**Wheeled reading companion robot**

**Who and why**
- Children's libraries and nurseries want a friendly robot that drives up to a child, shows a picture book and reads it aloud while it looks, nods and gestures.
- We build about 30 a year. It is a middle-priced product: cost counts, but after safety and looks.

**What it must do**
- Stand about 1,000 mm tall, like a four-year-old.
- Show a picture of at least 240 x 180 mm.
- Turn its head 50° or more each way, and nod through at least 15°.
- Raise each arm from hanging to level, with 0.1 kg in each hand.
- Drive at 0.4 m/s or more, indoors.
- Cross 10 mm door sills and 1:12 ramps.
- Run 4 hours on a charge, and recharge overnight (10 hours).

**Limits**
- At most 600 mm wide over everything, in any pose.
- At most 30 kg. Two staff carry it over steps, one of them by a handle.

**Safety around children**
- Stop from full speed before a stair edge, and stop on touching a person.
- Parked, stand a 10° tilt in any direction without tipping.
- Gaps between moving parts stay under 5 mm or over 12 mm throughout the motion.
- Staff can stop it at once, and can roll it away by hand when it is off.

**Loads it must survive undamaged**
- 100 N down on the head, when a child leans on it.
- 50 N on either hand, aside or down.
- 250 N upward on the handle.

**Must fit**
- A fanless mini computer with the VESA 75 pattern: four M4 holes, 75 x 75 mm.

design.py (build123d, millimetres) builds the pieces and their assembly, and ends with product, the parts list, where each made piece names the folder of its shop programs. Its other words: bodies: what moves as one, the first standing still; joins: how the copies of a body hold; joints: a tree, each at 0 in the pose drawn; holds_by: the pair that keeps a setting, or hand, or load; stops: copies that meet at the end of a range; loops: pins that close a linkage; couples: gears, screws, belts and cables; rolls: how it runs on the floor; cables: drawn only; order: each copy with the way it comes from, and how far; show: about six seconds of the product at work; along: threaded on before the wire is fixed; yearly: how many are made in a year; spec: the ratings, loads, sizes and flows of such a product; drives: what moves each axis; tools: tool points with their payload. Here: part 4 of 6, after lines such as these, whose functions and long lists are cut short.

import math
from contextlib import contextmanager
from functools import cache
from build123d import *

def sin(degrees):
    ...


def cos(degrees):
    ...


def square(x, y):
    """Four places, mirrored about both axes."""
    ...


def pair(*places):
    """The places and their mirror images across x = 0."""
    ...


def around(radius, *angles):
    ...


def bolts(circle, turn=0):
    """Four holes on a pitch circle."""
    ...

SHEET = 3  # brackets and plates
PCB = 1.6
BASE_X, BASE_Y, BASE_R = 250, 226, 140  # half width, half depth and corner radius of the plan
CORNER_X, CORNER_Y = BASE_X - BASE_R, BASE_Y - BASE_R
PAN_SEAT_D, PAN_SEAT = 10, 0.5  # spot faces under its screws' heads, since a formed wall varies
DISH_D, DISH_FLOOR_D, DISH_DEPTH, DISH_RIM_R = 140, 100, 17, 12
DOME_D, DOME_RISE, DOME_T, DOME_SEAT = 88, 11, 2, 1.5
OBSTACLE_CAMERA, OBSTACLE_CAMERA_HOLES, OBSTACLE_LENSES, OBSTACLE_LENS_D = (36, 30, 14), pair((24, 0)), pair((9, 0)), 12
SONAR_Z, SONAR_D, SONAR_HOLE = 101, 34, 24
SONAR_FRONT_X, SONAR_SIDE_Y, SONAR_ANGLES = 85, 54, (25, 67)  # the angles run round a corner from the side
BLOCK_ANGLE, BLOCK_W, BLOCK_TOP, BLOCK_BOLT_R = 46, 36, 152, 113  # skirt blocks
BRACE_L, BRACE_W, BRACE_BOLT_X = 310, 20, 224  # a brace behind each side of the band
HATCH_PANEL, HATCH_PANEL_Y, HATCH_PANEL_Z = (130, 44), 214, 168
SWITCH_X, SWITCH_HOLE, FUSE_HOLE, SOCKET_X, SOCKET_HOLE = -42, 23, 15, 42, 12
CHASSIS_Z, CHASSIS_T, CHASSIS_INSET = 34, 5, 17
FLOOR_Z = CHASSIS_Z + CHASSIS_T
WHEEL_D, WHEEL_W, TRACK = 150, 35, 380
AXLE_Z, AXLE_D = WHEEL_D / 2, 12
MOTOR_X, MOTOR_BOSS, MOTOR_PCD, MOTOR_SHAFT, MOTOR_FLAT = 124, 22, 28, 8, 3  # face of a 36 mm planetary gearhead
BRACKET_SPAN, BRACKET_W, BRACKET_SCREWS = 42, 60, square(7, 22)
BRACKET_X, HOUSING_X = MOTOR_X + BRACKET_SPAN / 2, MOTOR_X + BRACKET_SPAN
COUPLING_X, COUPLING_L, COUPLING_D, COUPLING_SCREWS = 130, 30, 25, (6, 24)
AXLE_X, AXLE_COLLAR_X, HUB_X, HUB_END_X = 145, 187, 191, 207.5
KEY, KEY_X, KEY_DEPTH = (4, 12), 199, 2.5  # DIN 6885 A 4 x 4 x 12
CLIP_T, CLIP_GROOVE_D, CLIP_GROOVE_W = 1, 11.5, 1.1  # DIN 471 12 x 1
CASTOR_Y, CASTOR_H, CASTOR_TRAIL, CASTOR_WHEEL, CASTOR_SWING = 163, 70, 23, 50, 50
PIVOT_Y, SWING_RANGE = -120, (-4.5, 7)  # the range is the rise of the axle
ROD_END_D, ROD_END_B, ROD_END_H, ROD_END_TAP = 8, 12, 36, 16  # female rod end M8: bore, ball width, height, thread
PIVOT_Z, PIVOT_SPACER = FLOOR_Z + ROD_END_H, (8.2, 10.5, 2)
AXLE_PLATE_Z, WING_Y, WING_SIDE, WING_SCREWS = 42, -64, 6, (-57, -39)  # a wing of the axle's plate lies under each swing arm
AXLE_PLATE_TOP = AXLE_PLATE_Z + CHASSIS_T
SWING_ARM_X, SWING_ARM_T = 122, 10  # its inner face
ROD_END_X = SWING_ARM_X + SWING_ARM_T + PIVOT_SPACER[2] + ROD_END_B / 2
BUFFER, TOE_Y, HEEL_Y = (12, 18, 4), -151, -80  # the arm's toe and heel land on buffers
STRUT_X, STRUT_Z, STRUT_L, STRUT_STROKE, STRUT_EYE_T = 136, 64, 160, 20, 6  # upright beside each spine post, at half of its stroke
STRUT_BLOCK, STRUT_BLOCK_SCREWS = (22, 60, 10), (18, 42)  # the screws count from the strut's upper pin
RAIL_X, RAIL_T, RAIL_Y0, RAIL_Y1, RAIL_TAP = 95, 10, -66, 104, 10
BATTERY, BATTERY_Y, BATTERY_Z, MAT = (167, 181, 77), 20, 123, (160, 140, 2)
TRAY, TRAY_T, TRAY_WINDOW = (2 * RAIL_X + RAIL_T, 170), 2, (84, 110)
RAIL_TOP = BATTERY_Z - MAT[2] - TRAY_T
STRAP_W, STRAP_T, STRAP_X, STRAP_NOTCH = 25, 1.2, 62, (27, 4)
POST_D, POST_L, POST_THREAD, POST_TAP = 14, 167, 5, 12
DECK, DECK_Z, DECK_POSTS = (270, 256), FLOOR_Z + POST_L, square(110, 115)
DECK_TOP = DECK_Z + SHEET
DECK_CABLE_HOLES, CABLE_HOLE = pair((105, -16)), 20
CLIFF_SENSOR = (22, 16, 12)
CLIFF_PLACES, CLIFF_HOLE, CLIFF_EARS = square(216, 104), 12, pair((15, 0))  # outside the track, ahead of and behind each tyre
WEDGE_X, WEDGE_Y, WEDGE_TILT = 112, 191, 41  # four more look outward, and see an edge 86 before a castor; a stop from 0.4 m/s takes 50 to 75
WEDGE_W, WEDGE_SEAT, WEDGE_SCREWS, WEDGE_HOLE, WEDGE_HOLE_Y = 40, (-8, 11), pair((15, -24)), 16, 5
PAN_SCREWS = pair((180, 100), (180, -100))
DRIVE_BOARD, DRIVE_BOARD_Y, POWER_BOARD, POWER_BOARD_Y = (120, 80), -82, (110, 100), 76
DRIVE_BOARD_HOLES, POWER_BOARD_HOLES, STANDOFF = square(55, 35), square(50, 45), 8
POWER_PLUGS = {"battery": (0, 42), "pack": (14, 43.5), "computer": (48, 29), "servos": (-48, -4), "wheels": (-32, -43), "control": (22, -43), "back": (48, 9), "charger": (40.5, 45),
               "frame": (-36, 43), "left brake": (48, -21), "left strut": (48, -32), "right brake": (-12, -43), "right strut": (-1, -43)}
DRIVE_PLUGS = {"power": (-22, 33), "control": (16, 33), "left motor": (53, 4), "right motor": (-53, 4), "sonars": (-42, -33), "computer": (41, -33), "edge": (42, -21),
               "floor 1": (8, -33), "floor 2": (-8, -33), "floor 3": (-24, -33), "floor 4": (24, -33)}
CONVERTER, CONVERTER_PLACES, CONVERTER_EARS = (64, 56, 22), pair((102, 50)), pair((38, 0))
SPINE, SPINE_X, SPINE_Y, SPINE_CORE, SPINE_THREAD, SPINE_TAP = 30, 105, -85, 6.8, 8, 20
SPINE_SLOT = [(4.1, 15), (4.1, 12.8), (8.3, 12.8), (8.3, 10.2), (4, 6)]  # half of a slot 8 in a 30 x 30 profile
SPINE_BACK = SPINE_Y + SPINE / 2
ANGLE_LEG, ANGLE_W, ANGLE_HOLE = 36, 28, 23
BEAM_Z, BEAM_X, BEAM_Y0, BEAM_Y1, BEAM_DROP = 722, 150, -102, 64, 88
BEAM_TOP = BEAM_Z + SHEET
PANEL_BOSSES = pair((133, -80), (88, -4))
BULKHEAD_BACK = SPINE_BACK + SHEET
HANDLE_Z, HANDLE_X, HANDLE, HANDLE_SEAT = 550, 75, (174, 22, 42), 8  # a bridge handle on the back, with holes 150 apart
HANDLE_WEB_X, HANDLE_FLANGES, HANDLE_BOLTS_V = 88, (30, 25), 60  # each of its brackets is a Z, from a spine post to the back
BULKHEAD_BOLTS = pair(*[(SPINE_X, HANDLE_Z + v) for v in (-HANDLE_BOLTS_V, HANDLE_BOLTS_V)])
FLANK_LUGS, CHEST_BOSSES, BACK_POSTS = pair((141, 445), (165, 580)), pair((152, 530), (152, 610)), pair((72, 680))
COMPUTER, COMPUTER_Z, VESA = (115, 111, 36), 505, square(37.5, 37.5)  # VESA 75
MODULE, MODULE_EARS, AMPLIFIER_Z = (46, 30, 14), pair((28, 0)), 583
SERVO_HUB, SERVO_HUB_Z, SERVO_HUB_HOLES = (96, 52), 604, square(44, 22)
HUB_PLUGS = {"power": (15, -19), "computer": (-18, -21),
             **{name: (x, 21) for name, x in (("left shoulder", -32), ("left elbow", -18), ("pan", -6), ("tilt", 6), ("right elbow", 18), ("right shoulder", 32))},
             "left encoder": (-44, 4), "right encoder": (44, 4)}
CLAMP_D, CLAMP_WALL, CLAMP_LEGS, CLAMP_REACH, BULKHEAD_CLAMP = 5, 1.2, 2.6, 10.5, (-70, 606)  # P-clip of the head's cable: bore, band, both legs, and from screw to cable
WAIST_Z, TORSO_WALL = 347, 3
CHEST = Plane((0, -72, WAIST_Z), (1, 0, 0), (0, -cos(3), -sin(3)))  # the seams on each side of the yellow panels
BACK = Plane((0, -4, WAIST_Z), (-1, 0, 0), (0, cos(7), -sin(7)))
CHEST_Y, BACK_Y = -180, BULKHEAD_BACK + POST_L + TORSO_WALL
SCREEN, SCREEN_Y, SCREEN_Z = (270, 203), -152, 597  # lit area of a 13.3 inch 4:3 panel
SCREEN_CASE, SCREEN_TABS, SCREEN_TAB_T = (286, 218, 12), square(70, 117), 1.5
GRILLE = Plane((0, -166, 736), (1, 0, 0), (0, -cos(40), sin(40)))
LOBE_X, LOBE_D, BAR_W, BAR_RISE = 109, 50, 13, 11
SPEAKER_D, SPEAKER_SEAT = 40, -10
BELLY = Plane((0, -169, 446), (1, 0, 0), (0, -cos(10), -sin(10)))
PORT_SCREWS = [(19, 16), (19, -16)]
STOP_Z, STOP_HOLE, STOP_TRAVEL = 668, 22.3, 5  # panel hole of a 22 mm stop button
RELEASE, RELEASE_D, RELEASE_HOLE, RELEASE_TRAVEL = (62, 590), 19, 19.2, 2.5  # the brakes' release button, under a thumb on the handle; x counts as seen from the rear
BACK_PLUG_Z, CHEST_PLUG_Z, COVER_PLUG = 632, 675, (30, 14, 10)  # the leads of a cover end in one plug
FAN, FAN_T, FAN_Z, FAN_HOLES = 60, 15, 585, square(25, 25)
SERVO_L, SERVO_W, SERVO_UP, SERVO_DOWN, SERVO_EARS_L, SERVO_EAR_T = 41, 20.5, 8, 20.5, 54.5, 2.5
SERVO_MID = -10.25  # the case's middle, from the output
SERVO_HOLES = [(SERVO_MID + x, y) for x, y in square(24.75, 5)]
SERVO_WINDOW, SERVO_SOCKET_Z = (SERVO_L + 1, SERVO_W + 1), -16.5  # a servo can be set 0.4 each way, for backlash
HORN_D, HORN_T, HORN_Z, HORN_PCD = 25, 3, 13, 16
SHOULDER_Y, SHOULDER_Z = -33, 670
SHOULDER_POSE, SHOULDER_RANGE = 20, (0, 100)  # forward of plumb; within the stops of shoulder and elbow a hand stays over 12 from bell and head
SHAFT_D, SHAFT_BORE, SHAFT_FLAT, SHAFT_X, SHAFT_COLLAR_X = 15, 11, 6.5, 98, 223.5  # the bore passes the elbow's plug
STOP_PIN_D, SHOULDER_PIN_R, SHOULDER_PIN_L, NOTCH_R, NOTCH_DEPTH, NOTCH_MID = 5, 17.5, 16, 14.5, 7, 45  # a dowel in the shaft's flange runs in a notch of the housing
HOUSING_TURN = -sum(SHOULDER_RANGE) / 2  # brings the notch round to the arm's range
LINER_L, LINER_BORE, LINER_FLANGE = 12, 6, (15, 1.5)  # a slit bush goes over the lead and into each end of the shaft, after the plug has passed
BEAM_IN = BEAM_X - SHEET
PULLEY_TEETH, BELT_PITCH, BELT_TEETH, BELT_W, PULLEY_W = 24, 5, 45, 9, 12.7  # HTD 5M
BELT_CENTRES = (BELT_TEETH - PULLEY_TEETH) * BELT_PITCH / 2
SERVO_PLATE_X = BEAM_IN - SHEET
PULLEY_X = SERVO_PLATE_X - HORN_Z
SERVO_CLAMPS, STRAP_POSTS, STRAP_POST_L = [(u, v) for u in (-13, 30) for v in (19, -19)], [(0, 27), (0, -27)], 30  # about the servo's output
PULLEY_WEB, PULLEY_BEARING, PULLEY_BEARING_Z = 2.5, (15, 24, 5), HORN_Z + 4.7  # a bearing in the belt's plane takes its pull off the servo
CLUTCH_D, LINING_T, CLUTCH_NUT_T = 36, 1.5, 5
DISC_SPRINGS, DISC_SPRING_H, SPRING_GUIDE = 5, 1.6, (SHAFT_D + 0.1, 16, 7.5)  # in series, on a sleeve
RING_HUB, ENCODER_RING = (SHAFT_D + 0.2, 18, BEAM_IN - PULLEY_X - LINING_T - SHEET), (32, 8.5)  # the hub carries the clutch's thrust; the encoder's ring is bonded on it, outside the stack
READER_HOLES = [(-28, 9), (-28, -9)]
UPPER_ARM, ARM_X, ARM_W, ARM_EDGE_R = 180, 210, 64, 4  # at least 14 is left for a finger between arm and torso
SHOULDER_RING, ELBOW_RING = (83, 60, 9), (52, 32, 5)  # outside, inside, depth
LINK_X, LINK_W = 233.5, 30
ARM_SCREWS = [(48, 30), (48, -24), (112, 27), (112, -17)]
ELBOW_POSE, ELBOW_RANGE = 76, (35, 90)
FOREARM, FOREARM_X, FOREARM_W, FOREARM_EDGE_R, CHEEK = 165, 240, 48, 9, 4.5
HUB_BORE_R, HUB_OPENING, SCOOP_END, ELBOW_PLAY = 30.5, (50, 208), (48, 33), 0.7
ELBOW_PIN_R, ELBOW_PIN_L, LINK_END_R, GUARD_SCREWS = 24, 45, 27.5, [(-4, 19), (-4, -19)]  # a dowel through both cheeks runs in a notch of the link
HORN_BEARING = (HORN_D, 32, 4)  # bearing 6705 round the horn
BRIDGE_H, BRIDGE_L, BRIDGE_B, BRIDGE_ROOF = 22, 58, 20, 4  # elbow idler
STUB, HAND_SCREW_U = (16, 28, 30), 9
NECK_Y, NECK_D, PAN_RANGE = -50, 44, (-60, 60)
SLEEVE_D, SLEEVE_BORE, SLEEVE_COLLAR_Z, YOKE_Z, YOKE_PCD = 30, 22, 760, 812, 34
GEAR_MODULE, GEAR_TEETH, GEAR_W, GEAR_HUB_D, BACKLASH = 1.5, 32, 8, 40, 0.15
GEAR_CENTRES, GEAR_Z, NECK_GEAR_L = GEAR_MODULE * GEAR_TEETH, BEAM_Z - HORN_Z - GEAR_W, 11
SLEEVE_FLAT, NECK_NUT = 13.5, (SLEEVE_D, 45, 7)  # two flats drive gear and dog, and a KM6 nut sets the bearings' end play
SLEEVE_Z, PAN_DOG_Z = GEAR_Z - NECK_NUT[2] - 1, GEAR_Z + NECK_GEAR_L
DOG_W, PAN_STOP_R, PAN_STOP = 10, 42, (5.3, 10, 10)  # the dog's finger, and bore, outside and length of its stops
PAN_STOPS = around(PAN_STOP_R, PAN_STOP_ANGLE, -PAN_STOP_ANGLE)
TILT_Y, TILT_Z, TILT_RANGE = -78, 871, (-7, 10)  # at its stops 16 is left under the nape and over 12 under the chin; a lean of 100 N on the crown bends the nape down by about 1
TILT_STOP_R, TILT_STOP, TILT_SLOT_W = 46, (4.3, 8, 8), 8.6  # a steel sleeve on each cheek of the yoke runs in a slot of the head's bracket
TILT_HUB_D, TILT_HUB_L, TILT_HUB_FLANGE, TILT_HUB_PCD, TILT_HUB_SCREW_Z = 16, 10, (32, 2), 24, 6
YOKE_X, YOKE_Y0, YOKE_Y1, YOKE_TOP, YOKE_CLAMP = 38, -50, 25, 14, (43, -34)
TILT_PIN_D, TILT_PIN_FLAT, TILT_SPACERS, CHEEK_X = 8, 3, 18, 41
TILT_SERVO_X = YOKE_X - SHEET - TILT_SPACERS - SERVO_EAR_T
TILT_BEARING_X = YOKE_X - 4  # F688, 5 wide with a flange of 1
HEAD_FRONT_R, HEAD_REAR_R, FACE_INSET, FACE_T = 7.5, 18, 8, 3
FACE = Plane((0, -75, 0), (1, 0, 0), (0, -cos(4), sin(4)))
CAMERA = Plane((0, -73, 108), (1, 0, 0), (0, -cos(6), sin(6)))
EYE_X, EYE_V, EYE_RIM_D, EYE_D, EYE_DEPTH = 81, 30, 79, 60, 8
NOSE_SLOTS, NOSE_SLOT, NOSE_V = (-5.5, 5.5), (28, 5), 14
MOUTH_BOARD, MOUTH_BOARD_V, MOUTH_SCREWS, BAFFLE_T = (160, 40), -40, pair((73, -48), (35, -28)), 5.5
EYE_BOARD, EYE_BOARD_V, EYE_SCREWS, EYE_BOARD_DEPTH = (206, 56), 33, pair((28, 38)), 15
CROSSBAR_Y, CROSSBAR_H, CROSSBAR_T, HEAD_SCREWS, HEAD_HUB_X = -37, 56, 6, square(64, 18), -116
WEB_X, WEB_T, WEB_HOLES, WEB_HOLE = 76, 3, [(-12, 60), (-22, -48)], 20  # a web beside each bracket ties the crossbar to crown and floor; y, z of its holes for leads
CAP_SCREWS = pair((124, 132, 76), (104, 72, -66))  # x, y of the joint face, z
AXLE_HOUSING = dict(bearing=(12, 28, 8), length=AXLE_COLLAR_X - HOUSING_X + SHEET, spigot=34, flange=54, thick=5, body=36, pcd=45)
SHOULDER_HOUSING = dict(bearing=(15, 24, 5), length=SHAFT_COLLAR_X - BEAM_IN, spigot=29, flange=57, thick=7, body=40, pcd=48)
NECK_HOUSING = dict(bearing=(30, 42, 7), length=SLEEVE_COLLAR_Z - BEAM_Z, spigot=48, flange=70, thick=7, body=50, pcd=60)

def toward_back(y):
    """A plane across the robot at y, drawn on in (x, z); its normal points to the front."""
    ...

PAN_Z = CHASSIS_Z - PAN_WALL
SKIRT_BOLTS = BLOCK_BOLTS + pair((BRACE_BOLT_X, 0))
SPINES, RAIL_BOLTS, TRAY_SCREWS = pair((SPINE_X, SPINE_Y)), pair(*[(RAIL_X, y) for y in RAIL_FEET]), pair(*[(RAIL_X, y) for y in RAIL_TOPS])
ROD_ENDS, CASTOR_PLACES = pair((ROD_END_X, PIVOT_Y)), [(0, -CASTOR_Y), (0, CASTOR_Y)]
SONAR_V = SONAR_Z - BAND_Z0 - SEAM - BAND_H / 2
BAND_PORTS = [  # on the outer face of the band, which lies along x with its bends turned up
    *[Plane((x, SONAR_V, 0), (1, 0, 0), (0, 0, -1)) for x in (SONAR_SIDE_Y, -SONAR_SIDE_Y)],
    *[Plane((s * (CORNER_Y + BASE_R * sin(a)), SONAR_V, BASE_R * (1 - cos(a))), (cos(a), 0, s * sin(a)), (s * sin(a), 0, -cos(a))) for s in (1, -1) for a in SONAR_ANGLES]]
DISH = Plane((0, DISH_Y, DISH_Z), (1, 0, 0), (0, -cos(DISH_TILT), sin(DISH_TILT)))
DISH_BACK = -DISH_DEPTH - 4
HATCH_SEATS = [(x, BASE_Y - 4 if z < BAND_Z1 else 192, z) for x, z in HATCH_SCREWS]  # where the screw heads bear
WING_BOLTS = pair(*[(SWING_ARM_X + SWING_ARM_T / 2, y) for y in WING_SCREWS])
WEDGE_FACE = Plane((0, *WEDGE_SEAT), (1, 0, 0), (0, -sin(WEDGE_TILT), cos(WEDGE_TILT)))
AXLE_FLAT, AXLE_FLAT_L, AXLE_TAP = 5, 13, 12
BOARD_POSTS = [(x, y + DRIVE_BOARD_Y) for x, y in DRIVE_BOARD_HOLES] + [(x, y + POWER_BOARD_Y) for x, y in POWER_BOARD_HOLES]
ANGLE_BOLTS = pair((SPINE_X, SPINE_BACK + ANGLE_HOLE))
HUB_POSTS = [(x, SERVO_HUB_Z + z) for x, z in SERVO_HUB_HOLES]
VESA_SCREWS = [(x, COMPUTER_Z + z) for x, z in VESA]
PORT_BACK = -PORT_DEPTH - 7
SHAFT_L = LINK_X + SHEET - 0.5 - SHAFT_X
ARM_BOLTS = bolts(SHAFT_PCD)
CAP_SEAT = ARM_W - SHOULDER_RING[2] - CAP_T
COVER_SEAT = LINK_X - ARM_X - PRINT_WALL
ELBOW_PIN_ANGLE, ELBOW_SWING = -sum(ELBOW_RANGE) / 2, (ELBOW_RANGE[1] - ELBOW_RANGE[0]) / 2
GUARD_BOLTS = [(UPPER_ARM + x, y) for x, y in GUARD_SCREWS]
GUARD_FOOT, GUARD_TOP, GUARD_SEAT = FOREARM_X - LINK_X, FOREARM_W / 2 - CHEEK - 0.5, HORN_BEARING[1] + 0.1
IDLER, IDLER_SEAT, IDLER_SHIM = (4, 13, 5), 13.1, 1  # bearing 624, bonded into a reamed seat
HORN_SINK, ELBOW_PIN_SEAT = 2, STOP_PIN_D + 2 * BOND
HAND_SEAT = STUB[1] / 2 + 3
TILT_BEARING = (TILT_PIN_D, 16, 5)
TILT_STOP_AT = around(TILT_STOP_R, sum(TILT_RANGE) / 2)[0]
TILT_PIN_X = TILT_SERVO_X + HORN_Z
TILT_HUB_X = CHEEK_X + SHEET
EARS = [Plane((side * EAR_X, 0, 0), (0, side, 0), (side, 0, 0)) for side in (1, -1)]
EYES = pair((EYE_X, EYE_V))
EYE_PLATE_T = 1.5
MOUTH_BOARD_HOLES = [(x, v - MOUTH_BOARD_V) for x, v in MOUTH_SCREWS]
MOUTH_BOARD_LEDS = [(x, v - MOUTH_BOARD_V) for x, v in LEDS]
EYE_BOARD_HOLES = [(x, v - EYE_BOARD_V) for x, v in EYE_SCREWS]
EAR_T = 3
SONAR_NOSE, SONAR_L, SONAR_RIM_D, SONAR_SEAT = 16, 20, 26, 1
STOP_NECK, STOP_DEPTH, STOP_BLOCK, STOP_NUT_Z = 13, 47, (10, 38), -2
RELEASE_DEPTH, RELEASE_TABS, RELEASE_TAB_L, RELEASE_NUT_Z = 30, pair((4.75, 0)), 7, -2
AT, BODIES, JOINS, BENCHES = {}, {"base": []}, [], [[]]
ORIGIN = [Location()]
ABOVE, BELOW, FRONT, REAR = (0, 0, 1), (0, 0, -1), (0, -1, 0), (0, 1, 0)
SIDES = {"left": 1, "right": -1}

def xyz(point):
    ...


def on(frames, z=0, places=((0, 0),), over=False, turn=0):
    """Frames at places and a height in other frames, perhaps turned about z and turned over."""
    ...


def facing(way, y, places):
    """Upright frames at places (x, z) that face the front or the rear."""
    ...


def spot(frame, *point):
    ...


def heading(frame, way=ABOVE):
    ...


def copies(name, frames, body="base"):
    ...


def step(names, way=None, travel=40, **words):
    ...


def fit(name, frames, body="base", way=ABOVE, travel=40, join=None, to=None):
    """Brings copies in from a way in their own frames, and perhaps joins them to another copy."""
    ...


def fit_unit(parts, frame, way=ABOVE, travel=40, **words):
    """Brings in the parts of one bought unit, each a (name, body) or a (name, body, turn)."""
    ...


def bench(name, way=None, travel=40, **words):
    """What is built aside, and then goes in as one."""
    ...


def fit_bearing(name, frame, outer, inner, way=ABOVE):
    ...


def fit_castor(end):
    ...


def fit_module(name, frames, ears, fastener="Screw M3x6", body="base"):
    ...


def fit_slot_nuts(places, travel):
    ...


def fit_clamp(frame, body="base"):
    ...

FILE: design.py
def fit_in_panel(parts, frame, nut, wall):
    fit_unit(parts, frame, travel=60)
    fit(nut, on([frame], -wall), way=BELOW, travel=50)


# ---- Chassis and wheel drives
DRIVES = {name: Plane((0, 0, AXLE_Z), (0, side, 0), (side, 0, 0)).location for name, side in SIDES.items()}
CASTORS = {"front": Pos(0, -CASTOR_Y, CASTOR_H) * Rot(0, 0, 90), "rear": Pos(0, CASTOR_Y, CASTOR_H) * Rot(0, 0, -90)}
PIVOTS = {name: Plane((0, PIVOT_Y, PIVOT_Z), REAR, (side, 0, 0)).location for name, side in SIDES.items()}
WEDGES = [Pos(x, y, FLOOR_Z) * Rot(0, 0, 180 * (y < 0)) for x, y in square(WEDGE_X, WEDGE_Y)]
FLANK_SENSORS = [Pos(x, y, FLOOR_Z) * Rot(0, 0, math.copysign(90, x)) for x, y in CLIFF_PLACES]
WEDGE_SENSORS = [wedge * WEDGE_FACE.location for wedge in WEDGES]
UPWARD = Rot(-90, 0, 0)
END_WASHER_T, WASHER_T = 1.2, 0.8

fit("Chassis", on(ORIGIN, CHASSIS_Z))
fit_module("Floor sensor", FLANK_SENSORS, CLIFF_EARS)
fit("Sensor wedge", WEDGES)
fit("Screw M3x6", on(WEDGES, SHEET, WEDGE_SCREWS))
fit_module("Floor sensor", WEDGE_SENSORS, CLIFF_EARS, "Tapping screw 2.9x9.5")
fit("Rail", [Plane.YZ.offset(side * RAIL_X - RAIL_T / 2).location for side in SIDES.values()])
fit("Screw M5x12", on(ORIGIN, CHASSIS_Z, RAIL_BOLTS, over=True))
fit("Buffer", on(ORIGIN, FLOOR_Z, pair(*[(SWING_ARM_X + SWING_ARM_T / 2, y) for y in (TOE_Y, HEEL_Y)])), join="glue", to="Chassis-1")
for name, side in SIDES.items():
    with bench(f"{name} swing arm", ABOVE):
        fit("Swing arm", [Plane.YZ.offset(side * (SWING_ARM_X + SWING_ARM_T / 2) - SWING_ARM_T / 2).location], "axle")
        fit("Pivot spacer", on([PIVOTS[name]], SWING_ARM_X + SWING_ARM_T), "axle")
        fit_unit([("Rod end", "base"), ("Rod end ball", "axle")], Pos(side * ROD_END_X, PIVOT_Y, PIVOT_Z), (side, 0, 0))
        fit("Screw M8x25", on([PIVOTS[name]], ROD_END_X + ROD_END_B / 2), "axle")
fit("Screw M8x20", on(ORIGIN, CHASSIS_Z, ROD_ENDS, over=True))  # tightened when the axle is on: the rod ends shift in their holes, and their balls find the common axis
with bench("axle", BELOW, 140):
    fit("Axle plate", on(ORIGIN, AXLE_PLATE_Z), "axle")
    for name, side in SIDES.items():
        drive, wheel, bracket = [DRIVES[name]], f"{name} wheel", on(ORIGIN, AXLE_PLATE_TOP, [(side * BRACKET_X, 0)], turn=90 - 90 * side)
        with bench(f"{name} wheel drive", ABOVE, 160):
            fit("Drive bracket", bracket, "axle")
            fit_unit([("Wheel motor", "axle", -90 * side), ("Motor shaft", wheel)], on(drive, MOTOR_X)[0], BELOW)
            fit("Screw M3x8", on(drive, MOTOR_X + SHEET, bolts(MOTOR_PCD)), "axle", travel=60)
            fit("Coupling", on(drive, COUPLING_X), wheel, travel=60)
            with bench(f"{name} axle", (side, 0, 0)):
                fit("Axle housing", on(drive, HOUSING_X - SHEET), "axle")
                fit_bearing("Axle bearing", on(drive, HOUSING_X - SHEET)[0], "axle", wheel, BELOW)
                fit_bearing("Axle bearing", on(drive, AXLE_COLLAR_X - AXLE_HOUSING["bearing"][2])[0], "axle", wheel)
                fit("Axle", on(drive, AXLE_X), wheel, travel=60)
                fit("Circlip", on(drive, HOUSING_X - SHEET - CLIP_T), wheel, BELOW)
            fit("Screw M3x8", on(drive, HOUSING_X + AXLE_HOUSING["thick"], bolts(AXLE_HOUSING["pcd"])), "axle")
            for z, flat, length in zip(COUPLING_SCREWS, (MOTOR_FLAT, AXLE_FLAT), (10, 8)):
                fit(f"Set screw M4x{length}", [drive[0] * Pos(0, flat + length, COUPLING_X + z) * UPWARD], wheel)
            fit("Key", on([drive[0] * Pos(0, AXLE_D / 2 - KEY_DEPTH, KEY_X) * UPWARD], turn=90), wheel)
            fit_unit([("Wheel hub", wheel), ("Tyre", wheel)], on(drive, TRACK / 2)[0])
            fit("End washer", on(drive, HUB_END_X), wheel)
            fit("Screw M4x10", on(drive, HUB_END_X + END_WASHER_T), wheel)
        fit("Screw M5x8", on(bracket, SHEET, BRACKET_SCREWS), "axle")
fit("Screw M5x12", on(ORIGIN, AXLE_PLATE_Z, WING_BOLTS, over=True), "axle")
for end in CASTORS:
    fit_castor(end)

# ---- Battery, deck and spine
BATTERY_AT = Pos(0, BATTERY_Y, BATTERY_Z)
DRIVE_BOARD_AT, POWER_BOARD_AT = on(ORIGIN, DECK_TOP + STANDOFF, [(0, DRIVE_BOARD_Y), (0, POWER_BOARD_Y)])
CONVERTERS = on(ORIGIN, DECK_TOP, CONVERTER_PLACES, turn=90)
SLOT_Y = SPINE_Y + SPINE_SLOT[1][1]
STRUTS = {name: Pos(side * STRUT_X, SPINE_Y, STRUT_Z) for name, side in SIDES.items()}

fit("Battery tray", on(ORIGIN, RAIL_TOP, [(0, BATTERY_Y)]))
fit("Screw M5x10", on(ORIGIN, RAIL_TOP + TRAY_T, TRAY_SCREWS))
fit("Battery mat", [BATTERY_AT], join="glue", to="Battery tray-1")
fit("Battery", [BATTERY_AT])
straps = copies("Battery strap", on([BATTERY_AT], places=pair((STRAP_X, 0))))
step(straps, in_place="threaded")
JOINS.extend([strap, held, "tie"] for strap in straps for held in ("Battery-1", "Battery tray-1"))  # cinched through a buckle and closed by hook and loop
fit("Post", on(ORIGIN, FLOOR_Z, DECK_POSTS))
fit("Screw M5x12", on(ORIGIN, CHASSIS_Z, DECK_POSTS, over=True))
with bench("deck", ABOVE):
    deck = fit("Deck", on(ORIGIN, DECK_Z))
    fit("Deck grommet", on(ORIGIN, DECK_TOP, DECK_CABLE_HOLES), join="snap", to=deck)
    fit("Board standoff", on(ORIGIN, DECK_TOP, BOARD_POSTS))
    fit("Drive board", [DRIVE_BOARD_AT])
    fit("Power board", [POWER_BOARD_AT])
    fit("Screw M3x6", on(ORIGIN, DECK_TOP + STANDOFF + PCB, BOARD_POSTS))
    fit("Deck angle", on(ORIGIN, DECK_TOP, pair((SPINE_X, SPINE_BACK)), turn=90))
    fit("Screw M5x14", on(ORIGIN, DECK_TOP + SHEET, ANGLE_BOLTS))
    fit("Lock nut M5", on(ORIGIN, DECK_Z, ANGLE_BOLTS, over=True))
fit("Screw M5x12", on(ORIGIN, DECK_TOP, DECK_POSTS))
fit("Spine", on(ORIGIN, FLOOR_Z, SPINES), travel=220)
fit("Screw M8x20", on(ORIGIN, CHASSIS_Z, SPINES, over=True))
angle_screws = pair((SPINE_X, DECK_TOP + ANGLE_HOLE))
fit_slot_nuts(angle_screws, 520)
fit("Screw M5x10", facing(REAR, SPINE_BACK + SHEET, angle_screws), travel=20)
for name, side in SIDES.items():  # a strut is locked at half of its stroke on the bench, so it goes on without force
    post = [Plane((side * SPINE_X, SPINE_Y, STRUT_Z + STRUT_L), (0, side, 0), (side, 0, 0)).location]
    screws = [(0, v) for v in STRUT_BLOCK_SCREWS]
    for place in screws:
        fit("Slot nut", on(post, SPINE_SLOT[1][1], [place], turn=90), way=(1, 0, 0), travel=520)
    fit("Strut block", on(post, SPINE / 2))
    fit("Screw M5x16", on(post, SPINE / 2 + STRUT_BLOCK[2], screws))
    fit_unit([("Strut tube", f"{name} strut tube"), ("Strut rod", f"{name} strut rod")], STRUTS[name], path=[[side * 22, 0, 0], [0, 0, 200]])
    fit("Strut pin", on(post, SPINE / 2 + STRUT_BLOCK[2]))
    fit("Strut pin", on(post, SWING_ARM_X + SWING_ARM_T - SPINE_X, [(0, -STRUT_L)]), "axle")
fit_module("Computer converter", CONVERTERS[:1], CONVERTER_EARS)
fit_module("Servo converter", CONVERTERS[1:], CONVERTER_EARS)
with bench("bumper", BELOW, 90):
    pan = fit("Bumper", ORIGIN)
    fit("Safety edge", ORIGIN, way=BELOW, travel=60, join="glue", to=pan)
fit("Screw M5x10", on(ORIGIN, PAN_Z + PAN_SEAT, PAN_SCREWS, over=True))

# ---- Skirt
BANDS = [Plane((side * BASE_X, 0, SONAR_Z - SONAR_V), (0, -side, 0), (-side, 0, 0)).location for side in SIDES.values()]
BLOCKS = [Pos(x, y) * Rot(0, 0, math.degrees(math.atan2(y / CORNER_Y * sin(BLOCK_ANGLE), x / CORNER_X * cos(BLOCK_ANGLE)))) for x, y in square(CORNER_X, CORNER_Y)]
BAND_SONARS = [on([band * port.location for port in BAND_PORTS], turn=180) for band in BANDS]
FRONT_SONARS, REAR_SONARS = (facing(way, way[1] * BASE_Y, pair((SONAR_FRONT_X, SONAR_Z))) for way in (FRONT, REAR))
OBSTACLE_CAMERA_AT = on([DISH.location], DISH_BACK - 6, over=True)[0]
SWITCH_AT, FUSE_AT, SOCKET_AT = facing(REAR, HATCH_PANEL_Y, [(x, HATCH_PANEL_Z) for x in (SWITCH_X, 0, SOCKET_X)])


def fit_sonars(frames, cover):
    for frame in frames:
        holder = fit("Sonar holder", [frame], travel=20, join="snap", to=cover)
        fit("Sonar", [frame], travel=30, join="press", to=holder)


with bench("skirt", ABOVE, 720):
    fit("Bell", ORIGIN)
    for k, band in enumerate(BANDS):
        with bench(f"band {k + 1}", BELOW):
            fit_sonars(BAND_SONARS[k], fit("Sensor band", [band]))
    for block, band in zip(BLOCKS, (1, 2, 2, 1)):
        with bench(f"block {len(AT.get('Skirt block', [])) + 1}", heading(block, (-1, 0, 0))):
            copy = fit("Skirt block", [block], join="glue", to="Bell-1")
            fit("Insert M5", on([block], FLOOR_Z, [(BLOCK_BOLT_R, 0)], over=True), join="press", to=copy)
        JOINS.append([copy, f"Sensor band-{band}", "glue"])
    for k, brace in enumerate((Rot(0, 0, 0), Rot(0, 0, 180)), 1):
        with bench(f"brace {k}", heading(brace, (-1, 0, 0))):
            copy = fit("Band brace", [brace], join="glue", to="Bell-1")
            fit("Insert M5", on([brace], FLOOR_Z, [(BRACE_BOLT_X, 0)], over=True), join="press", to=copy)
        JOINS.append([copy, f"Sensor band-{k}", "glue"])
    with bench("arch", REAR, 60):
        fit_sonars(FRONT_SONARS, fit("Arch", ORIGIN, join="glue", to="Bell-1"))
        fit("Dome", on([DISH.location], -DISH_DEPTH - DOME_SEAT), join="glue", to="Arch-1")
        fit_module("Obstacle camera", [OBSTACLE_CAMERA_AT], OBSTACLE_CAMERA_HOLES, "Tapping screw 2.9x9.5")
    with bench("hatch frame", FRONT, 60):
        fit("Hatch frame", ORIGIN, join="glue", to="Bell-1")
        for x, y, z in HATCH_SEATS:
            fit("Insert M4", facing(REAR, y - SHEET, [(x, z)]), join="press", to="Hatch frame-1")
    JOINS.extend([panel, f"Sensor band-{k}", "glue"] for panel in ("Arch-1", "Hatch frame-1") for k in (1, 2))
fit("Screw M5x16", on(ORIGIN, PAN_Z + PAN_SEAT, SKIRT_BOLTS, over=True))
with bench("hatch", REAR, 80):
    fit_sonars(REAR_SONARS, fit("Hatch", ORIGIN))
    fit_in_panel([("Main switch", "base")], SWITCH_AT, "Switch nut", SHEET)
    fit_in_panel([("Fuse holder", "base")], FUSE_AT, "Fuse nut", SHEET)
    fit_in_panel([("Charge socket", "base")], SOCKET_AT, "Socket nut", SHEET)
for x, y, z in HATCH_SEATS:
    fit("Screw M4x10", facing(REAR, y, [(x, z)]))

# ---- Bulkhead
COMPUTER_AT = facing(REAR, BULKHEAD_BACK, [(0, COMPUTER_Z)])[0]
SERVO_HUB_AT = facing(REAR, BULKHEAD_BACK + STANDOFF, [(0, SERVO_HUB_Z)])[0]
AMPLIFIER_AT = facing(FRONT, SPINE_BACK, [(0, AMPLIFIER_Z)])[0]
BULKHEAD_CLAMP_AT = on(facing(REAR, BULKHEAD_BACK, [BULKHEAD_CLAMP]), turn=180)[0]

fit_slot_nuts(BULKHEAD_BOLTS[::2], 260)
fit_slot_nuts(BULKHEAD_BOLTS[1::2], 150)
with bench("bulkhead", REAR, 80):
    fit("Bulkhead", [toward_back(BULKHEAD_BACK).location])
    fit("Computer", [COMPUTER_AT])
    fit("Screw M4x8", facing(FRONT, SPINE_BACK, VESA_SCREWS))
    fit("Board standoff", facing(REAR, BULKHEAD_BACK, HUB_POSTS))
    fit("Servo hub", [SERVO_HUB_AT])
    fit("Screw M3x6", on([SERVO_HUB_AT], PCB, SERVO_HUB_HOLES))
    fit_module("Amplifier", [AMPLIFIER_AT], MODULE_EARS)
    fit_clamp(BULKHEAD_CLAMP_AT)
    fit("Post", facing(REAR, BULKHEAD_BACK, BACK_POSTS))
    fit("Screw M5x12", facing(FRONT, SPINE_BACK, BACK_POSTS))
for name, side in SIDES.items():
    web = Plane((side * HANDLE_WEB_X, BULKHEAD_BACK, HANDLE_Z), REAR, (side, 0, 0)).location
    with bench(f"{name} handle bracket", REAR, 60):
        bracket = fit("Handle bracket", [web])
        fit("Clinch nut M6", facing(FRONT, BULKHEAD_BACK + POST_L - SHEET, [(side * HANDLE_X, HANDLE_Z)]), join="press", to=bracket)
fit("Screw M5x14", facing(REAR, BULKHEAD_BACK + SHEET, BULKHEAD_BOLTS))
for name, side in SIDES.items():
    fit(f"{name.title()} flank panel", ORIGIN, way=(side, 0, 0), travel=80)
fit("Tapping screw 3.5x13", facing(FRONT, SPINE_BACK, FLANK_LUGS))

# ---- Shoulder beam with both shoulder drives and the neck
SHOULDERS = {name: Plane((0, SHOULDER_Y, SHOULDER_Z), REAR, (side, 0, 0)).location for name, side in SIDES.items()}
SHOULDER_SERVOS = {name: on([frame], SERVO_PLATE_X, [(BELT_CENTRES, 0)], over=True, turn=180)[0] for name, frame in SHOULDERS.items()}
NECK = [Pos(0, NECK_Y)]
PAN_SERVO = on(NECK, BEAM_Z, [(GEAR_CENTRES, 0)], over=True, turn=-90)[0]
CLUTCH_X, SHAFTS = PULLEY_X - PULLEY_W - LINING_T - SHEET, {}

with bench("shoulder beam", ABOVE, 120):
    fit("Shoulder beam", on(ORIGIN, BEAM_Z))
    for name, side in SIDES.items():
        shoulder, servo, arm, drum = [SHOULDERS[name]], [SHOULDER_SERVOS[name]], f"{name} upper arm", f"{name} servo pulley"
        shaft, horn, plate = on(shoulder, turn=-side * SHOULDER_POSE), on(servo, turn=180 / PULLEY_TEETH), on(shoulder, SERVO_PLATE_X, [(BELT_CENTRES, 0)])
        seat, width = on(shoulder, BEAM_IN, turn=side * HOUSING_TURN - NOTCH_MID), SHOULDER_HOUSING["bearing"][2]
        with bench(f"{name} shoulder housing", (side, 0, 0)):
            fit("Shoulder housing", seat)
            fit_bearing("Shoulder bearing", on(shoulder, BEAM_IN)[0], "base", arm, BELOW)
            fit("Bearing spacer", on(shoulder, BEAM_IN + width), arm, travel=82)
            fit_bearing("Shoulder bearing", on(shoulder, SHAFT_COLLAR_X - width)[0], "base", arm)
        fit("Screw M4x10", on(seat, 0, bolts(SHOULDER_HOUSING["pcd"]), over=True))
        fit("Encoder reader", on(shoulder, BEAM_IN, over=True))
        fit("Screw M3x6", on(shoulder, BEAM_IN - EAR_T, READER_HOLES, over=True))
        with bench(f"{name} shoulder servo", (-side, 0, 0)):
            fit("Servo plate", plate)
            fit_unit([("Shoulder servo", "base"), ("Shoulder horn", drum, 180 / PULLEY_TEETH)], servo[0])
            fit("Screw M3x6", on(servo, SERVO_EAR_T, SERVO_HOLES))
            fit("Strap post", on(servo, 0, STRAP_POSTS))
        fit("Screw M4x6", on(plate, 2 * SHEET, SERVO_CLAMPS))  # tightened last, with the belt taut
        with bench(f"{name} shoulder shaft", (side, 0, 0), 132):
            SHAFTS[name] = fit("Shoulder shaft", on(shaft, SHAFT_X), arm)
            fit("Shoulder stop pin", on(shaft, LINK_X - SHOULDER_PIN_L, [(SHOULDER_PIN_R, 0)]), arm, join="press", to=SHAFTS[name])
        with bench(f"{name} encoder ring", (-side, 0, 0), 60):
            hub = fit("Ring hub", on(shaft, BEAM_IN - RING_HUB[2]), arm)
            fit("Encoder ring", on(shaft, BEAM_IN - RING_HUB[2] + 0.5), arm, join="glue", to=hub)
        for piece, x in (("Clutch plate", PULLEY_X + LINING_T), ("Clutch lining", PULLEY_X)):
            fit(piece, on(shaft, x), arm, BELOW, 50)
        with bench(f"{name} belt", (-side, 0, 0), 50):
            fit("Servo pulley", on(horn, HORN_Z), drum)
            fit("Shoulder pulley", on(shoulder, PULLEY_X - PULLEY_W), arm)  # held to the shaft by the clutch's friction alone
            step(copies("Belt", on(shoulder, PULLEY_X - PULLEY_W / 2)), in_place="wound")  # endless: it is looped over the loose pulleys
        fit("Screw M3x6", on(horn, HORN_Z + PULLEY_WEB, bolts(HORN_PCD)), drum)
        fit_bearing("Shoulder bearing", on(servo, PULLEY_BEARING_Z)[0], drum, "base")
        with bench(f"{name} pulley strap", (-side, 0, 0)):
            fit("Pulley strap", on(servo, STRAP_POST_L))
            fit("Pulley stub", on(servo, PULLEY_BEARING_Z), way=BELOW)
            fit("Screw M4x12", on(servo, STRAP_POST_L + SHEET))
        fit("Screw M4x8", on(servo, STRAP_POST_L + SHEET, STRAP_POSTS))
        for piece, x in (("Clutch lining", CLUTCH_X + SHEET), ("Clutch plate", CLUTCH_X), ("Spring guide", CLUTCH_X - SPRING_GUIDE[2])):
            fit(piece, on(shaft, x), arm, BELOW, 50)
        for k in range(DISC_SPRINGS):
            fit("Disc spring", on(shaft, CLUTCH_X - (k + 1 - k % 2) * DISC_SPRING_H, over=k % 2), arm, ABOVE if k % 2 else BELOW, 50)
        fit("Clutch nut", on(shaft, CLUTCH_X - DISC_SPRINGS * DISC_SPRING_H - CLUTCH_NUT_T), arm, BELOW, 50)
    fit("Neck housing", on(NECK, BEAM_Z))
    fit("Screw M4x10", on(NECK, BEAM_Z, bolts(NECK_HOUSING["pcd"]), over=True))
    fit_bearing("Neck bearing", on(NECK, BEAM_Z)[0], "base", "neck", BELOW)
    fit("Neck spacer", on(NECK, BEAM_Z + NECK_HOUSING["bearing"][2]), "neck")
    fit_bearing("Neck bearing", on(NECK, SLEEVE_COLLAR_Z - NECK_HOUSING["bearing"][2])[0], "base", "neck")
    fit("Neck sleeve", on(NECK, SLEEVE_Z), "neck", travel=80)
    fit("Pan stop", on(NECK, BEAM_Z, PAN_STOPS, over=True), travel=20)
    fit("Screw M5x20", on(NECK, BEAM_Z - PAN_STOP[2], PAN_STOPS, over=True))
    fit("Lock nut M5", on(NECK, BEAM_TOP, PAN_STOPS))
    for piece, z in (("Dog spacer", PAN_DOG_Z + SHEET), ("Pan dog", PAN_DOG_Z), ("Neck gear", GEAR_Z), ("Neck nut", GEAR_Z - NECK_NUT[2])):
        fit(piece, on(NECK, z), "neck", BELOW)
    fit_unit([("Servo", "base"), ("Horn", "pan pinion", 180 / GEAR_TEETH)], PAN_SERVO)
    fit("Screw M3x6", on([PAN_SERVO], SERVO_EAR_T, SERVO_HOLES))
    horn = on([PAN_SERVO], turn=180 / GEAR_TEETH)
    fit("Pan pinion", on(horn, HORN_Z), "pan pinion")
    fit("Screw M3x12", on(horn, HORN_Z + GEAR_W, bolts(HORN_PCD)), "pan pinion")
fit("Screw M8x20", on(ORIGIN, BEAM_TOP, SPINES))

# ---- Torso covers
SPEAKERS = on([GRILLE.location], SPEAKER_SEAT, pair((LOBE_X, 0)))
SCREEN_AT, PRESENCE_AT = facing(FRONT, SCREEN_Y, [(0, SCREEN_Z)])[0], BELLY.offset(PORT_BACK).location
STOP_AT, FAN_AT = facing(REAR, BACK_Y, [(0, STOP_Z)])[0], facing(FRONT, BACK_Y - TORSO_WALL, [(0, FAN_Z)])[0]
RELEASE_AT, HANDLE_AT = facing(REAR, BACK_Y, [(-RELEASE[0], RELEASE[1]), (0, HANDLE_Z)])
BACK_PLUG_AT, CHEST_PLUG_AT = facing(FRONT, BACK_Y - TORSO_WALL, [(0, BACK_PLUG_Z)])[0], on(facing(REAR, SCREEN_Y + SCREEN_CASE[2], [(0, CHEST_PLUG_Z)]), turn=90)[0]

for name in SIDES:
    fit(f"{name.title()} shoulder panel", ORIGIN, travel=150)
for boss, way in zip(PANEL_BOSSES, (FRONT, REAR) * 2):
    step(copies("Tapping screw 3.5x13", on(ORIGIN, BEAM_Z, [boss], over=True)), path=[[0, 0, -20], [150 * c for c in way]])
with bench("chest", FRONT, 150):
    chest = fit("Chest", [CHEST.location])
    fit("Waist band", ORIGIN, way=REAR, travel=100, join="glue", to=chest)
    with bench("grille", -GRILLE.z_dir):
        grille = fit("Grille", ORIGIN, join="glue", to=chest)
        fit("Speaker", SPEAKERS, way=BELOW, join="glue", to=grille)
    fit("Belly bezel", ORIGIN, way=REAR, join="glue", to=chest)
    fit("Presence sensor", [PRESENCE_AT], way=BELOW)
    fit("Tapping screw 2.9x9.5", on([PRESENCE_AT], -PCB, PORT_SCREWS, over=True))
    with bench("screen", REAR, 120):
        surround = fit("Screen surround", ORIGIN, join="glue", to=chest)
        fit("Insert M4", facing(REAR, SPINE_BACK, CHEST_BOSSES), join="press", to=surround)
        screen, _ = fit_unit([("Screen", "base"), ("Screen glass", "base")], SCREEN_AT, BELOW, 100)
        fit("Cover plug", [CHEST_PLUG_AT], join="glue", to=screen)
        fit("Tapping screw 2.9x9.5", on([SCREEN_AT], -SCREEN_TAB_T, SCREEN_TABS, over=True))
fit("Screw M4x10", facing(REAR, BULKHEAD_BACK, CHEST_BOSSES))

# ---- Arms
ARMS = {name: Plane((side * ARM_X, SHOULDER_Y, SHOULDER_Z), (0, -sin(SHOULDER_POSE), -cos(SHOULDER_POSE)), (-1, 0, 0)).location for name, side in SIDES.items()}
ARMS_OUT = {name: on([ARMS[name]], over=side > 0)[0] for name, side in SIDES.items()}  # z points away from the torso
FOREARMS = {name: on([ARMS[name]], side * (ARM_X - FOREARM_X), [(UPPER_ARM, 0)], turn=ELBOW_POSE)[0] for name, side in SIDES.items()}
LINK_Z = LINK_X - ARM_X
ELBOW_SERVOS = {name: on([frame], LINK_Z, [(UPPER_ARM, 0)], over=True)[0] for name, frame in ARMS_OUT.items()}

for name, side in SIDES.items():
    out, servo, forearm = [ARMS_OUT[name]], [ELBOW_SERVOS[name]], [FOREARMS[name]]
    upper, lower, elbow, hand = f"{name} upper arm", f"{name} forearm", on(out, LINK_Z + SHEET, [(UPPER_ARM, 0)]), on(forearm, places=[(FOREARM, 0)])
    with bench(f"{name} arm", (side, 0, 0), 60):
        fit("Arm link", on([ARMS[name]], -side * (LINK_Z + SHEET / 2) - SHEET / 2), upper)
        fit_unit([("Servo", upper), ("Horn", lower, side * ELBOW_POSE)], servo[0])
        fit("Elbow bridge", elbow, upper)
        fit("Screw M3x10", on(servo, SERVO_EAR_T, SERVO_HOLES), upper)
        with bench(f"{name} elbow guard", (-side, 0, 0), 50):
            guard = fit(f"{name.title()} elbow guard", on(forearm, turn=-ELBOW_POSE), upper)
            JOINS.append([fit_bearing("Horn bearing", on(servo, GUARD_TOP - GUARD_FOOT - HORN_BEARING[2])[0], upper, lower)[0], guard, "glue"])
        fit("Tapping screw 2.9x9.5", on(out, LINK_Z + SHEET, GUARD_BOLTS), upper)
        fork = fit(f"{name.title()} forearm", forearm, lower, (sin(HUB_OPENING[0]), -cos(HUB_OPENING[0]), 0), 70)
        fit("Elbow stop pin", on(forearm, -ELBOW_PIN_L / 2, around(ELBOW_PIN_R, ELBOW_PIN_ANGLE)), lower, travel=50, join="glue", to=fork)
        fit("Screw M3x6", on(on(servo, turn=side * ELBOW_POSE), HORN_Z + CHEEK - HORN_SINK, bolts(HORN_PCD)), lower)
        fit("Idler shim", on(elbow, BRIDGE_H), upper)
        JOINS.append([fit_bearing("Idler", on(elbow, BRIDGE_H + IDLER_SHIM)[0], lower, upper)[0], fork, "glue"])
        fit("Screw M4x10", on(elbow, BRIDGE_H + IDLER_SHIM + IDLER[2]), upper)
        fit(f"{name.title()} hand", hand, lower, (1, 0, 0))
        fit("Tapping screw 2.9x13", [hand[0] * Pos(HAND_SCREW_U, -HAND_SEAT) * Rot(90, 0, 0)], lower)
        shell = fit(f"{name.title()} arm shell", [ARMS[name]], upper, (0, 0, -side), 80)
        fit(f"{name.title()} arm cover", [ARMS[name]], upper, (0, 0, side))
        fit("Tapping screw 3.5x16", on([ARMS[name]], -side * COVER_SEAT, ARM_SCREWS, over=side < 0), upper)
        fit("Shoulder ring", on(out, CAP_SEAT), upper, join="glue", to=shell)
        fit("Elbow ring", on(out, ARM_W - ELBOW_RING[2], [(UPPER_ARM, 0)]), upper, join="glue", to=shell)
    fit("Screw M4x10", on(out, LINK_Z + SHEET, ARM_BOLTS), upper, travel=60)
    for x, inner in ((SHAFT_X + SHAFT_L, False), (SHAFT_X, True)):  # the lead is through the shaft by now
        fit("Shaft liner", on([SHOULDERS[name]], x, over=inner), upper, travel=LINER_L + 2 if inner else 60, join="press", to=SHAFTS[name])
    fit("Shoulder cap", on(out, CAP_SEAT), upper, join="snap", to=shell)

# ---- Yoke and head
TILTS = {name: Plane((0, TILT_Y, TILT_Z), REAR, (side, 0, 0)).location for name, side in SIDES.items()}
TILT_SERVO = on([TILTS["left"]], TILT_SERVO_X, turn=180)[0]
HEAD = Pos(0, TILT_Y, TILT_Z)
FACE_AT, CAMERA_AT, EARS_AT = [HEAD * FACE.location], HEAD * CAMERA.offset(-1).location, [HEAD * ear.location for ear in EARS]
HEAD_HUB_AT = HEAD * facing(REAR, CROSSBAR_Y, [(HEAD_HUB_X, 0)])[0]
EYE_BOARD_AT, MOUTH_BOARD_AT = on(FACE_AT, -EYE_BOARD_DEPTH - PCB, [(0, EYE_BOARD_V)])[0], on(FACE_AT, -FACE_T - BAFFLE_T - PCB, [(0, MOUTH_BOARD_V)])[0]
YOKE_CLAMP_AT = on([TILTS["left"]], SHEET - YOKE_X, [YOKE_CLAMP], turn=90)[0]
NOSE_AT = on(FACE_AT, places=[(0, NOSE_V)])[0]
TILT_SPACER = (TILT_PIN_D + 0.2, 10.5, CHEEK_X - TILT_BEARING_X - TILT_BEARING[2])
TILT_PIN_OUT = TILT_HUB_X + TILT_HUB_L - YOKE_X + SHEET + 0.5

fit("Yoke", on(NECK, YOKE_Z), "neck")
fit("Screw M3x10", on(NECK, YOKE_Z + SHEET, bolts(YOKE_PCD)), "neck")
fit_clamp(YOKE_CLAMP_AT, "neck")
with bench("tilt servo", path=[[-TILT_PIN_OUT, 0, 0], [0, 0, 60]]):
    fit_unit([("Servo", "neck"), ("Horn", "head")], TILT_SERVO)
    fit("Servo standoff", on([TILT_SERVO], SERVO_EAR_T, SERVO_HOLES), "neck")
    fit("Screw M3x8", on([TILT_SERVO], 0, SERVO_HOLES, over=True), "neck")
    fit("Tilt pin", on([TILTS["left"]], TILT_PIN_X), "head")
    fit("Screw M3x6", on([TILT_SERVO], HORN_Z + SHEET, bolts(HORN_PCD)), "head")
fit("Screw M3x8", on([TILT_SERVO], YOKE_X - TILT_SERVO_X, SERVO_HOLES), "neck")
step(copies("Tilt pin", on([TILTS["right"]], TILT_PIN_X), "head"), path=[[TILT_PIN_OUT, 0, 0], [0, 0, 60]])
for name, side in SIDES.items():
    tilt, stop = [TILTS[name]], [(TILT_STOP_AT[0], side * TILT_STOP_AT[1])]
    fit("Tilt stop", on(tilt, YOKE_X, stop), "neck")
    fit("Screw M4x16", on(tilt, YOKE_X + TILT_STOP[2], stop), "neck")
    fit("Lock nut M4", on(tilt, YOKE_X - SHEET, stop, over=True), "neck", travel=10)
    fit_bearing("Tilt bearing", on(tilt, TILT_BEARING_X)[0], "neck", "head")
    fit("Tilt spacer", on(tilt, TILT_BEARING_X + TILT_BEARING[2]), "head")
    fit("Head bracket", on(tilt, CHEEK_X), "head")
    fit("Tilt hub", on(tilt, TILT_HUB_X), "head")
    fit("Screw M3x5", on(tilt, TILT_HUB_X + TILT_HUB_FLANGE[1], bolts(TILT_HUB_PCD)), "head")
    fit("Tilt washer", on(tilt, TILT_HUB_X + TILT_HUB_L), "head")
    fit("Screw M3x6", on(tilt, TILT_HUB_X + TILT_HUB_L + WASHER_T), "head")
    fit("Set screw M4x5", [tilt[0] * Pos(TILT_PIN_FLAT + 5, 0, TILT_HUB_X + TILT_HUB_SCREW_Z) * Rot(0, 90, 0)], "head", travel=20)
with bench("head", FRONT, 220):
    shell = fit("Head shell", [HEAD], "head")
    for x, y, z in CAP_SCREWS:
        fit("Insert M3", [HEAD * facing(REAR, y, [(x, z)])[0]], "head", join="press", to=shell)
    fit_module("Head hub", [HEAD_HUB_AT], MODULE_EARS, "Tapping screw 2.9x9.5", "head")
    fit("Camera", [CAMERA_AT], "head", join="glue", to=shell)
    with bench("face", FACE.z_dir):
        window = fit("Face window", on(FACE_AT, -FACE_T), "head", join="glue", to=shell)
        mask = fit("Eye mask", FACE_AT, "head", join="glue", to=window)
        fit("Microphone", [NOSE_AT], "head", BELOW, join="glue", to=window)
        fit("Eye plate", on(FACE_AT, -EYE_DEPTH - EYE_PLATE_T, EYES), "head", BELOW, join="glue", to=mask)
        fit("Eye board", [EYE_BOARD_AT], "head", BELOW)
        fit("Tapping screw 2.9x9.5", on([EYE_BOARD_AT], 0, EYE_BOARD_HOLES, over=True), "head")
        fit("Mouth baffle", on(FACE_AT, -FACE_T - BAFFLE_T), "head", BELOW, join="glue", to=window)
        with bench("mouth", -FACE.z_dir):
            board = fit("Mouth board", [MOUTH_BOARD_AT], "head")
            fit("Mouth light", on([MOUTH_BOARD_AT], PCB, MOUTH_BOARD_LEDS), "head", join="solder", to=board)
        fit("Tapping screw 2.2x6.5", on([MOUTH_BOARD_AT], 0, MOUTH_BOARD_HOLES, over=True), "head")
fit("Tapping screw 3.5x13", [HEAD * frame for frame in facing(REAR, CROSSBAR_Y + SHEET, HEAD_SCREWS)], "head")
with bench("rear cap", REAR, 220):
    cap = fit("Rear cap", [HEAD], "head")
    fit("Microphone", EARS_AT, "head", join="glue", to=cap)
    fit("Ear disc", EARS_AT, "head", join="glue", to=cap)
for x, y, z in CAP_SCREWS:
    fit("Screw M3x8", [HEAD * facing(REAR, y + SHEET, [(x, z)])[0]], "head", travel=70)

# ---- The back goes on last, when arms and head are plugged in
with bench("back", REAR, 150):
    back = fit("Back", [BACK.location])
    fit_in_panel([("Release switch", "base"), ("Release button", "release button")], RELEASE_AT, "Release nut", TORSO_WALL + RELEASE_NUT_Z)
    fit_in_panel([("Stop switch", "base"), ("Stop button", "stop button")], STOP_AT, "Stop nut", TORSO_WALL + STOP_NUT_Z)
    fit("Stop contacts", [STOP_AT], way=BELOW)
    fit("Fan", [FAN_AT])
    fit("Screw M4x25", on([FAN_AT], -TORSO_WALL, FAN_HOLES, over=True))
    fit("Lock nut M4", on([FAN_AT], FAN_T, FAN_HOLES))
    fit("Cover plug", [BACK_PLUG_AT], join="glue", to=back)
fit("Screw M5x12", facing(REAR, BACK_Y, BACK_POSTS))
fit("Handle", [HANDLE_AT])
fit("Screw M6x20", on([HANDLE_AT], HANDLE_SEAT, pair((HANDLE_X, 0))), travel=60)


# ======== Electrics
# 25.6 V, 20 A: battery, by one pair of leads through fuse and main switch, to the power board. Its protection board guards both charge and load on that one port.
# 25.6 V, unswitched: the pack lead, from the fuse's load side, ahead of the main switch. It draws nothing by itself, and serves three things:
#   29.2 V, 2 A from an outside charger, through the socket and the power board's fuse and silicon diode; a bleeder keeps the socket's pin dead. Switched off, the battery gets all of it, and is full in 6.5 h.
#   Switched on, the drive board sees the charger and has the computer shut down, which leaves 1.8 A.
#   1 A, fused, to the release button on the back: while it is held, brakes and struts are free, and the robot is rolled by its handle, be it off, stopped or plugged in. It shuts itself down with a tenth of its charge left for this.
#   Rolled faster than 0.7 m/s with the relays open, the wheel motors charge the battery through two diodes, which brakes the robot and keeps the switched rail under 31 V.
# 25.6 V, 16 A, switched: two relays in series on the power board, the second after a precharge; they feed the drive board's bridges (7 A) and the servo converter (5.5 A).
#   Their coils run through both contacts of the stop button and the drive board's watchdog, and are held off while the charger is plugged in. A suppressor clamps the rail.
# 25.6 V, 0.5 A: the spring brakes of both wheel motors and the magnets of both struts, from the stop button's contacts through a switch of their own.
#   It closes only while the relays are in and the drive board asks for it, so they lock whenever the drives lose power, and the robot parks on them while arms and head work.
# 12 V, 6 A: computer converter, for computer (1.7 A), screen (0.7 A) and amplifier (1 A). The fan runs from the computer's header.
# 7.4 V, 20 A: servo converter, by XT60 to the servo hub, which fuses each branch: two shoulder servos (4 A peak; 5 A fuse, 10 A VH plug, 0.75 mm2),
#   four others (2.3 A peak; 3 A fuse, 3 A EH plug, which passes the shoulder shaft) and two shoulder encoders. All peaks together are 17.2 A.
# 5 V, 1 A: the drive board's regulator, for its controller, both wheel encoders, and on one RS-485 bus 16 sonars and eight floor sensors, two in a chain at each corner.
#   Each floor sensor is asked for its range every 10 ms. No answer, a bad checksum or a range that isn't the floor's counts as an edge, so a dead sensor, loose plug or broken core stops the robot.
# 5 V, USB: computer, for obstacle camera, presence sensor, touch panel, the serial leads of drive board and servo hub, and the head hub with camera, microphones and lights.
# The safety edge's lead goes to the drive board, which reads its end resistor: pressed or broken, the brakes close. Within 400 of anything that sonars or camera see, the robot creeps at 0.1 m/s, from which it stops within the foam.
# The frame is tied to the battery's minus by one wire, from the power board to a deck screw.
# Speakers, fan, release button, shoulder encoders and lights have loose leads; the other units have jacketed cables, with supply, return and signals together.
# Each elbow's lead twists in its shoulder shaft, between the arm's stops. All leads of the hatch hang in loops, so that it can be drawn off by 130 and unplugged.
# The leads on the back, and the speakers', end in a plug on their cover. Each cable to back, chest or rear cap has a spare turn, so that the cover is plugged in while it is still 150 off (the cap 220).
# Wheel motors: one 3.6 A bridge each, with motor and encoder in one six-core cable. A shunt reads their current, against a stall.

RED, BLACK, GREY = "red plastic", "black plastic", "grey plastic"
TWO_CORES, THREE_CORES, LEAD_D = (RED, BLACK), (RED, BLACK, "yellow plastic"), 1.4
PLUG_H = 8  # where the wires leave a board's plug


def plug(frame, point, way, body="base"):
    """A cable's end, and the way it leaves."""
    return body, spot(frame, *point), heading(frame, way)


def socket(frame, size, side, x=0, body="base"):
    return plug(frame, (x, side * (size[1] / 2 - 1), size[2] / 2), (0, side, 0), body)


def servo_socket(frame, body="base"):
    return plug(frame, (SERVO_MID - SERVO_L / 2 + 1, 0, SERVO_SOCKET_Z), (-1, 0, 0), body)


def power_plug(name, x=0):
    return plug(POWER_BOARD_AT, Vector(POWER_PLUGS[name]) + (x, 0, PCB + PLUG_H), ABOVE)


def drive_plug(name):
    return plug(DRIVE_BOARD_AT, (*DRIVE_PLUGS[name], PCB + PLUG_H), ABOVE)


def computer_port(x, side):
    return plug(COMPUTER_AT, (-x, side * COMPUTER[1] / 2, COMPUTER[2] / 2), (0, side, 0))


def hub_port(name):
    return plug(SERVO_HUB_AT, (*HUB_PLUGS[name], PCB + PLUG_H), ABOVE)


def head_port(x, side):
    return socket(HEAD_HUB_AT, MODULE, side, x, "head")


def via(body, frame, *points):
    return [(body, spot(frame, *point)) for point in points]


def cable(d, finish, start, *points):
    """From one plug to another, by points on the base or (body, point); a third item gives the way that it runs there."""
    body, at, way = points[-1]
    stops = [start, *[p if isinstance(p[0], str) else ("base", p) for p in points[:-1]], (body, at, -Vector(way))]
    through = []
    for k, (body, at, *way) in enumerate(stops):
        way = Vector(*way) if way else (Vector(at) - Vector(stops[k - 1][1])).normalized() + (Vector(stops[k + 1][1]) - Vector(at)).normalized()
        through.append([body, xyz(at), xyz(way.normalized())])
    return {"d": d, "finish": finish, "through": through}


def leads(cores, pitch, *points):
    """Loose wires of the finishes given, side by side along one way."""
    through = cable(LEAD_D, None, *points)["through"]
    shifts = [Vector(pitch) * (k - (len(cores) - 1) / 2) for k in range(len(cores))]
    return [{"d": LEAD_D, "finish": core, "through": [[body, xyz(shift + Vector(at)), way] for body, at, way in through]} for core, shift in zip(cores, shifts)]


def battery_port(x):
    return plug(BATTERY_AT, (x, BATTERY[1] / 2 + 8, BATTERY[2] / 2), REAR)


def sonar_port(frame, side):
    return plug(frame, (side * SONAR_NOSE / 2, 0, 4 - SONAR_L), (side, 0, -0.3))


def sonar_link(a, b):
    """From one sonar to the next, behind the skirt blocks; on each side of the hatch it hangs in a loop."""
    depth = SONAR_L + (9 if all(abs(frame.position.Y) > CORNER_Y and abs(frame.position.X) > CORNER_X for frame in (a, b)) else 3)
    way = [spot(a, 28, 0, -depth), spot(b, -28, 0, -depth)]
    if (a in REAR_SONARS) != (b in REAR_SONARS):
        side = 1 if a.position.X > 0 else -1
        way = [(side * x, y, z) for x, y, z in ((137, 194, 118), (142, 168, 160), (122, 160, 178), (106, 174, 155), (107, 197, 112))][::side]
    return cable(3, GREY, sonar_port(a, 1), *way, sonar_port(b, -1))


def floor_port(k, x):
    """On the outward side of a tilted sensor, toward or away from the robot's middle."""
    return socket(WEDGE_SENSORS[k], CLIFF_SENSOR, 1, x * (1, -1)[k % 2])


def deck_hole(side, x, y):
    """Up through a grommet of the deck, so far off its centre."""
    return [("base", (side * (DECK_CABLE_HOLES[0][0] + x), DECK_CABLE_HOLES[0][1] + y, z), ABOVE) for z in (DECK_Z - 15, DECK_TOP + 8)]


def cover_port(frame, end, y=0, z=0):
    return plug(frame, (end * COVER_PLUG[0] / 2, y, COVER_PLUG[2] / 2 + z), (end, 0, 0))


def spare_turn(centre, radius, start, way, pitch, body="base"):
    """A service loop; it begins and ends on the side start of its centre, running a way."""
    u, v = Vector(start), Vector(way)
    return [(body, xyz(Vector(centre) + (u * cos(a) + v * sin(a)) * radius + u.cross(v) * pitch * (a / 360 - 0.5)), v * cos(a) - u * sin(a)) for a in range(0, 361, 60)]


def web_hole(k, side, y, z, way):
    """Through a hole in a web of the head, so far off its centre."""
    return plug(HEAD, (side * (WEB_X + WEB_T / 2), WEB_HOLES[k][0] + y, WEB_HOLES[k][1] + z), (way, 0, 0), "head")
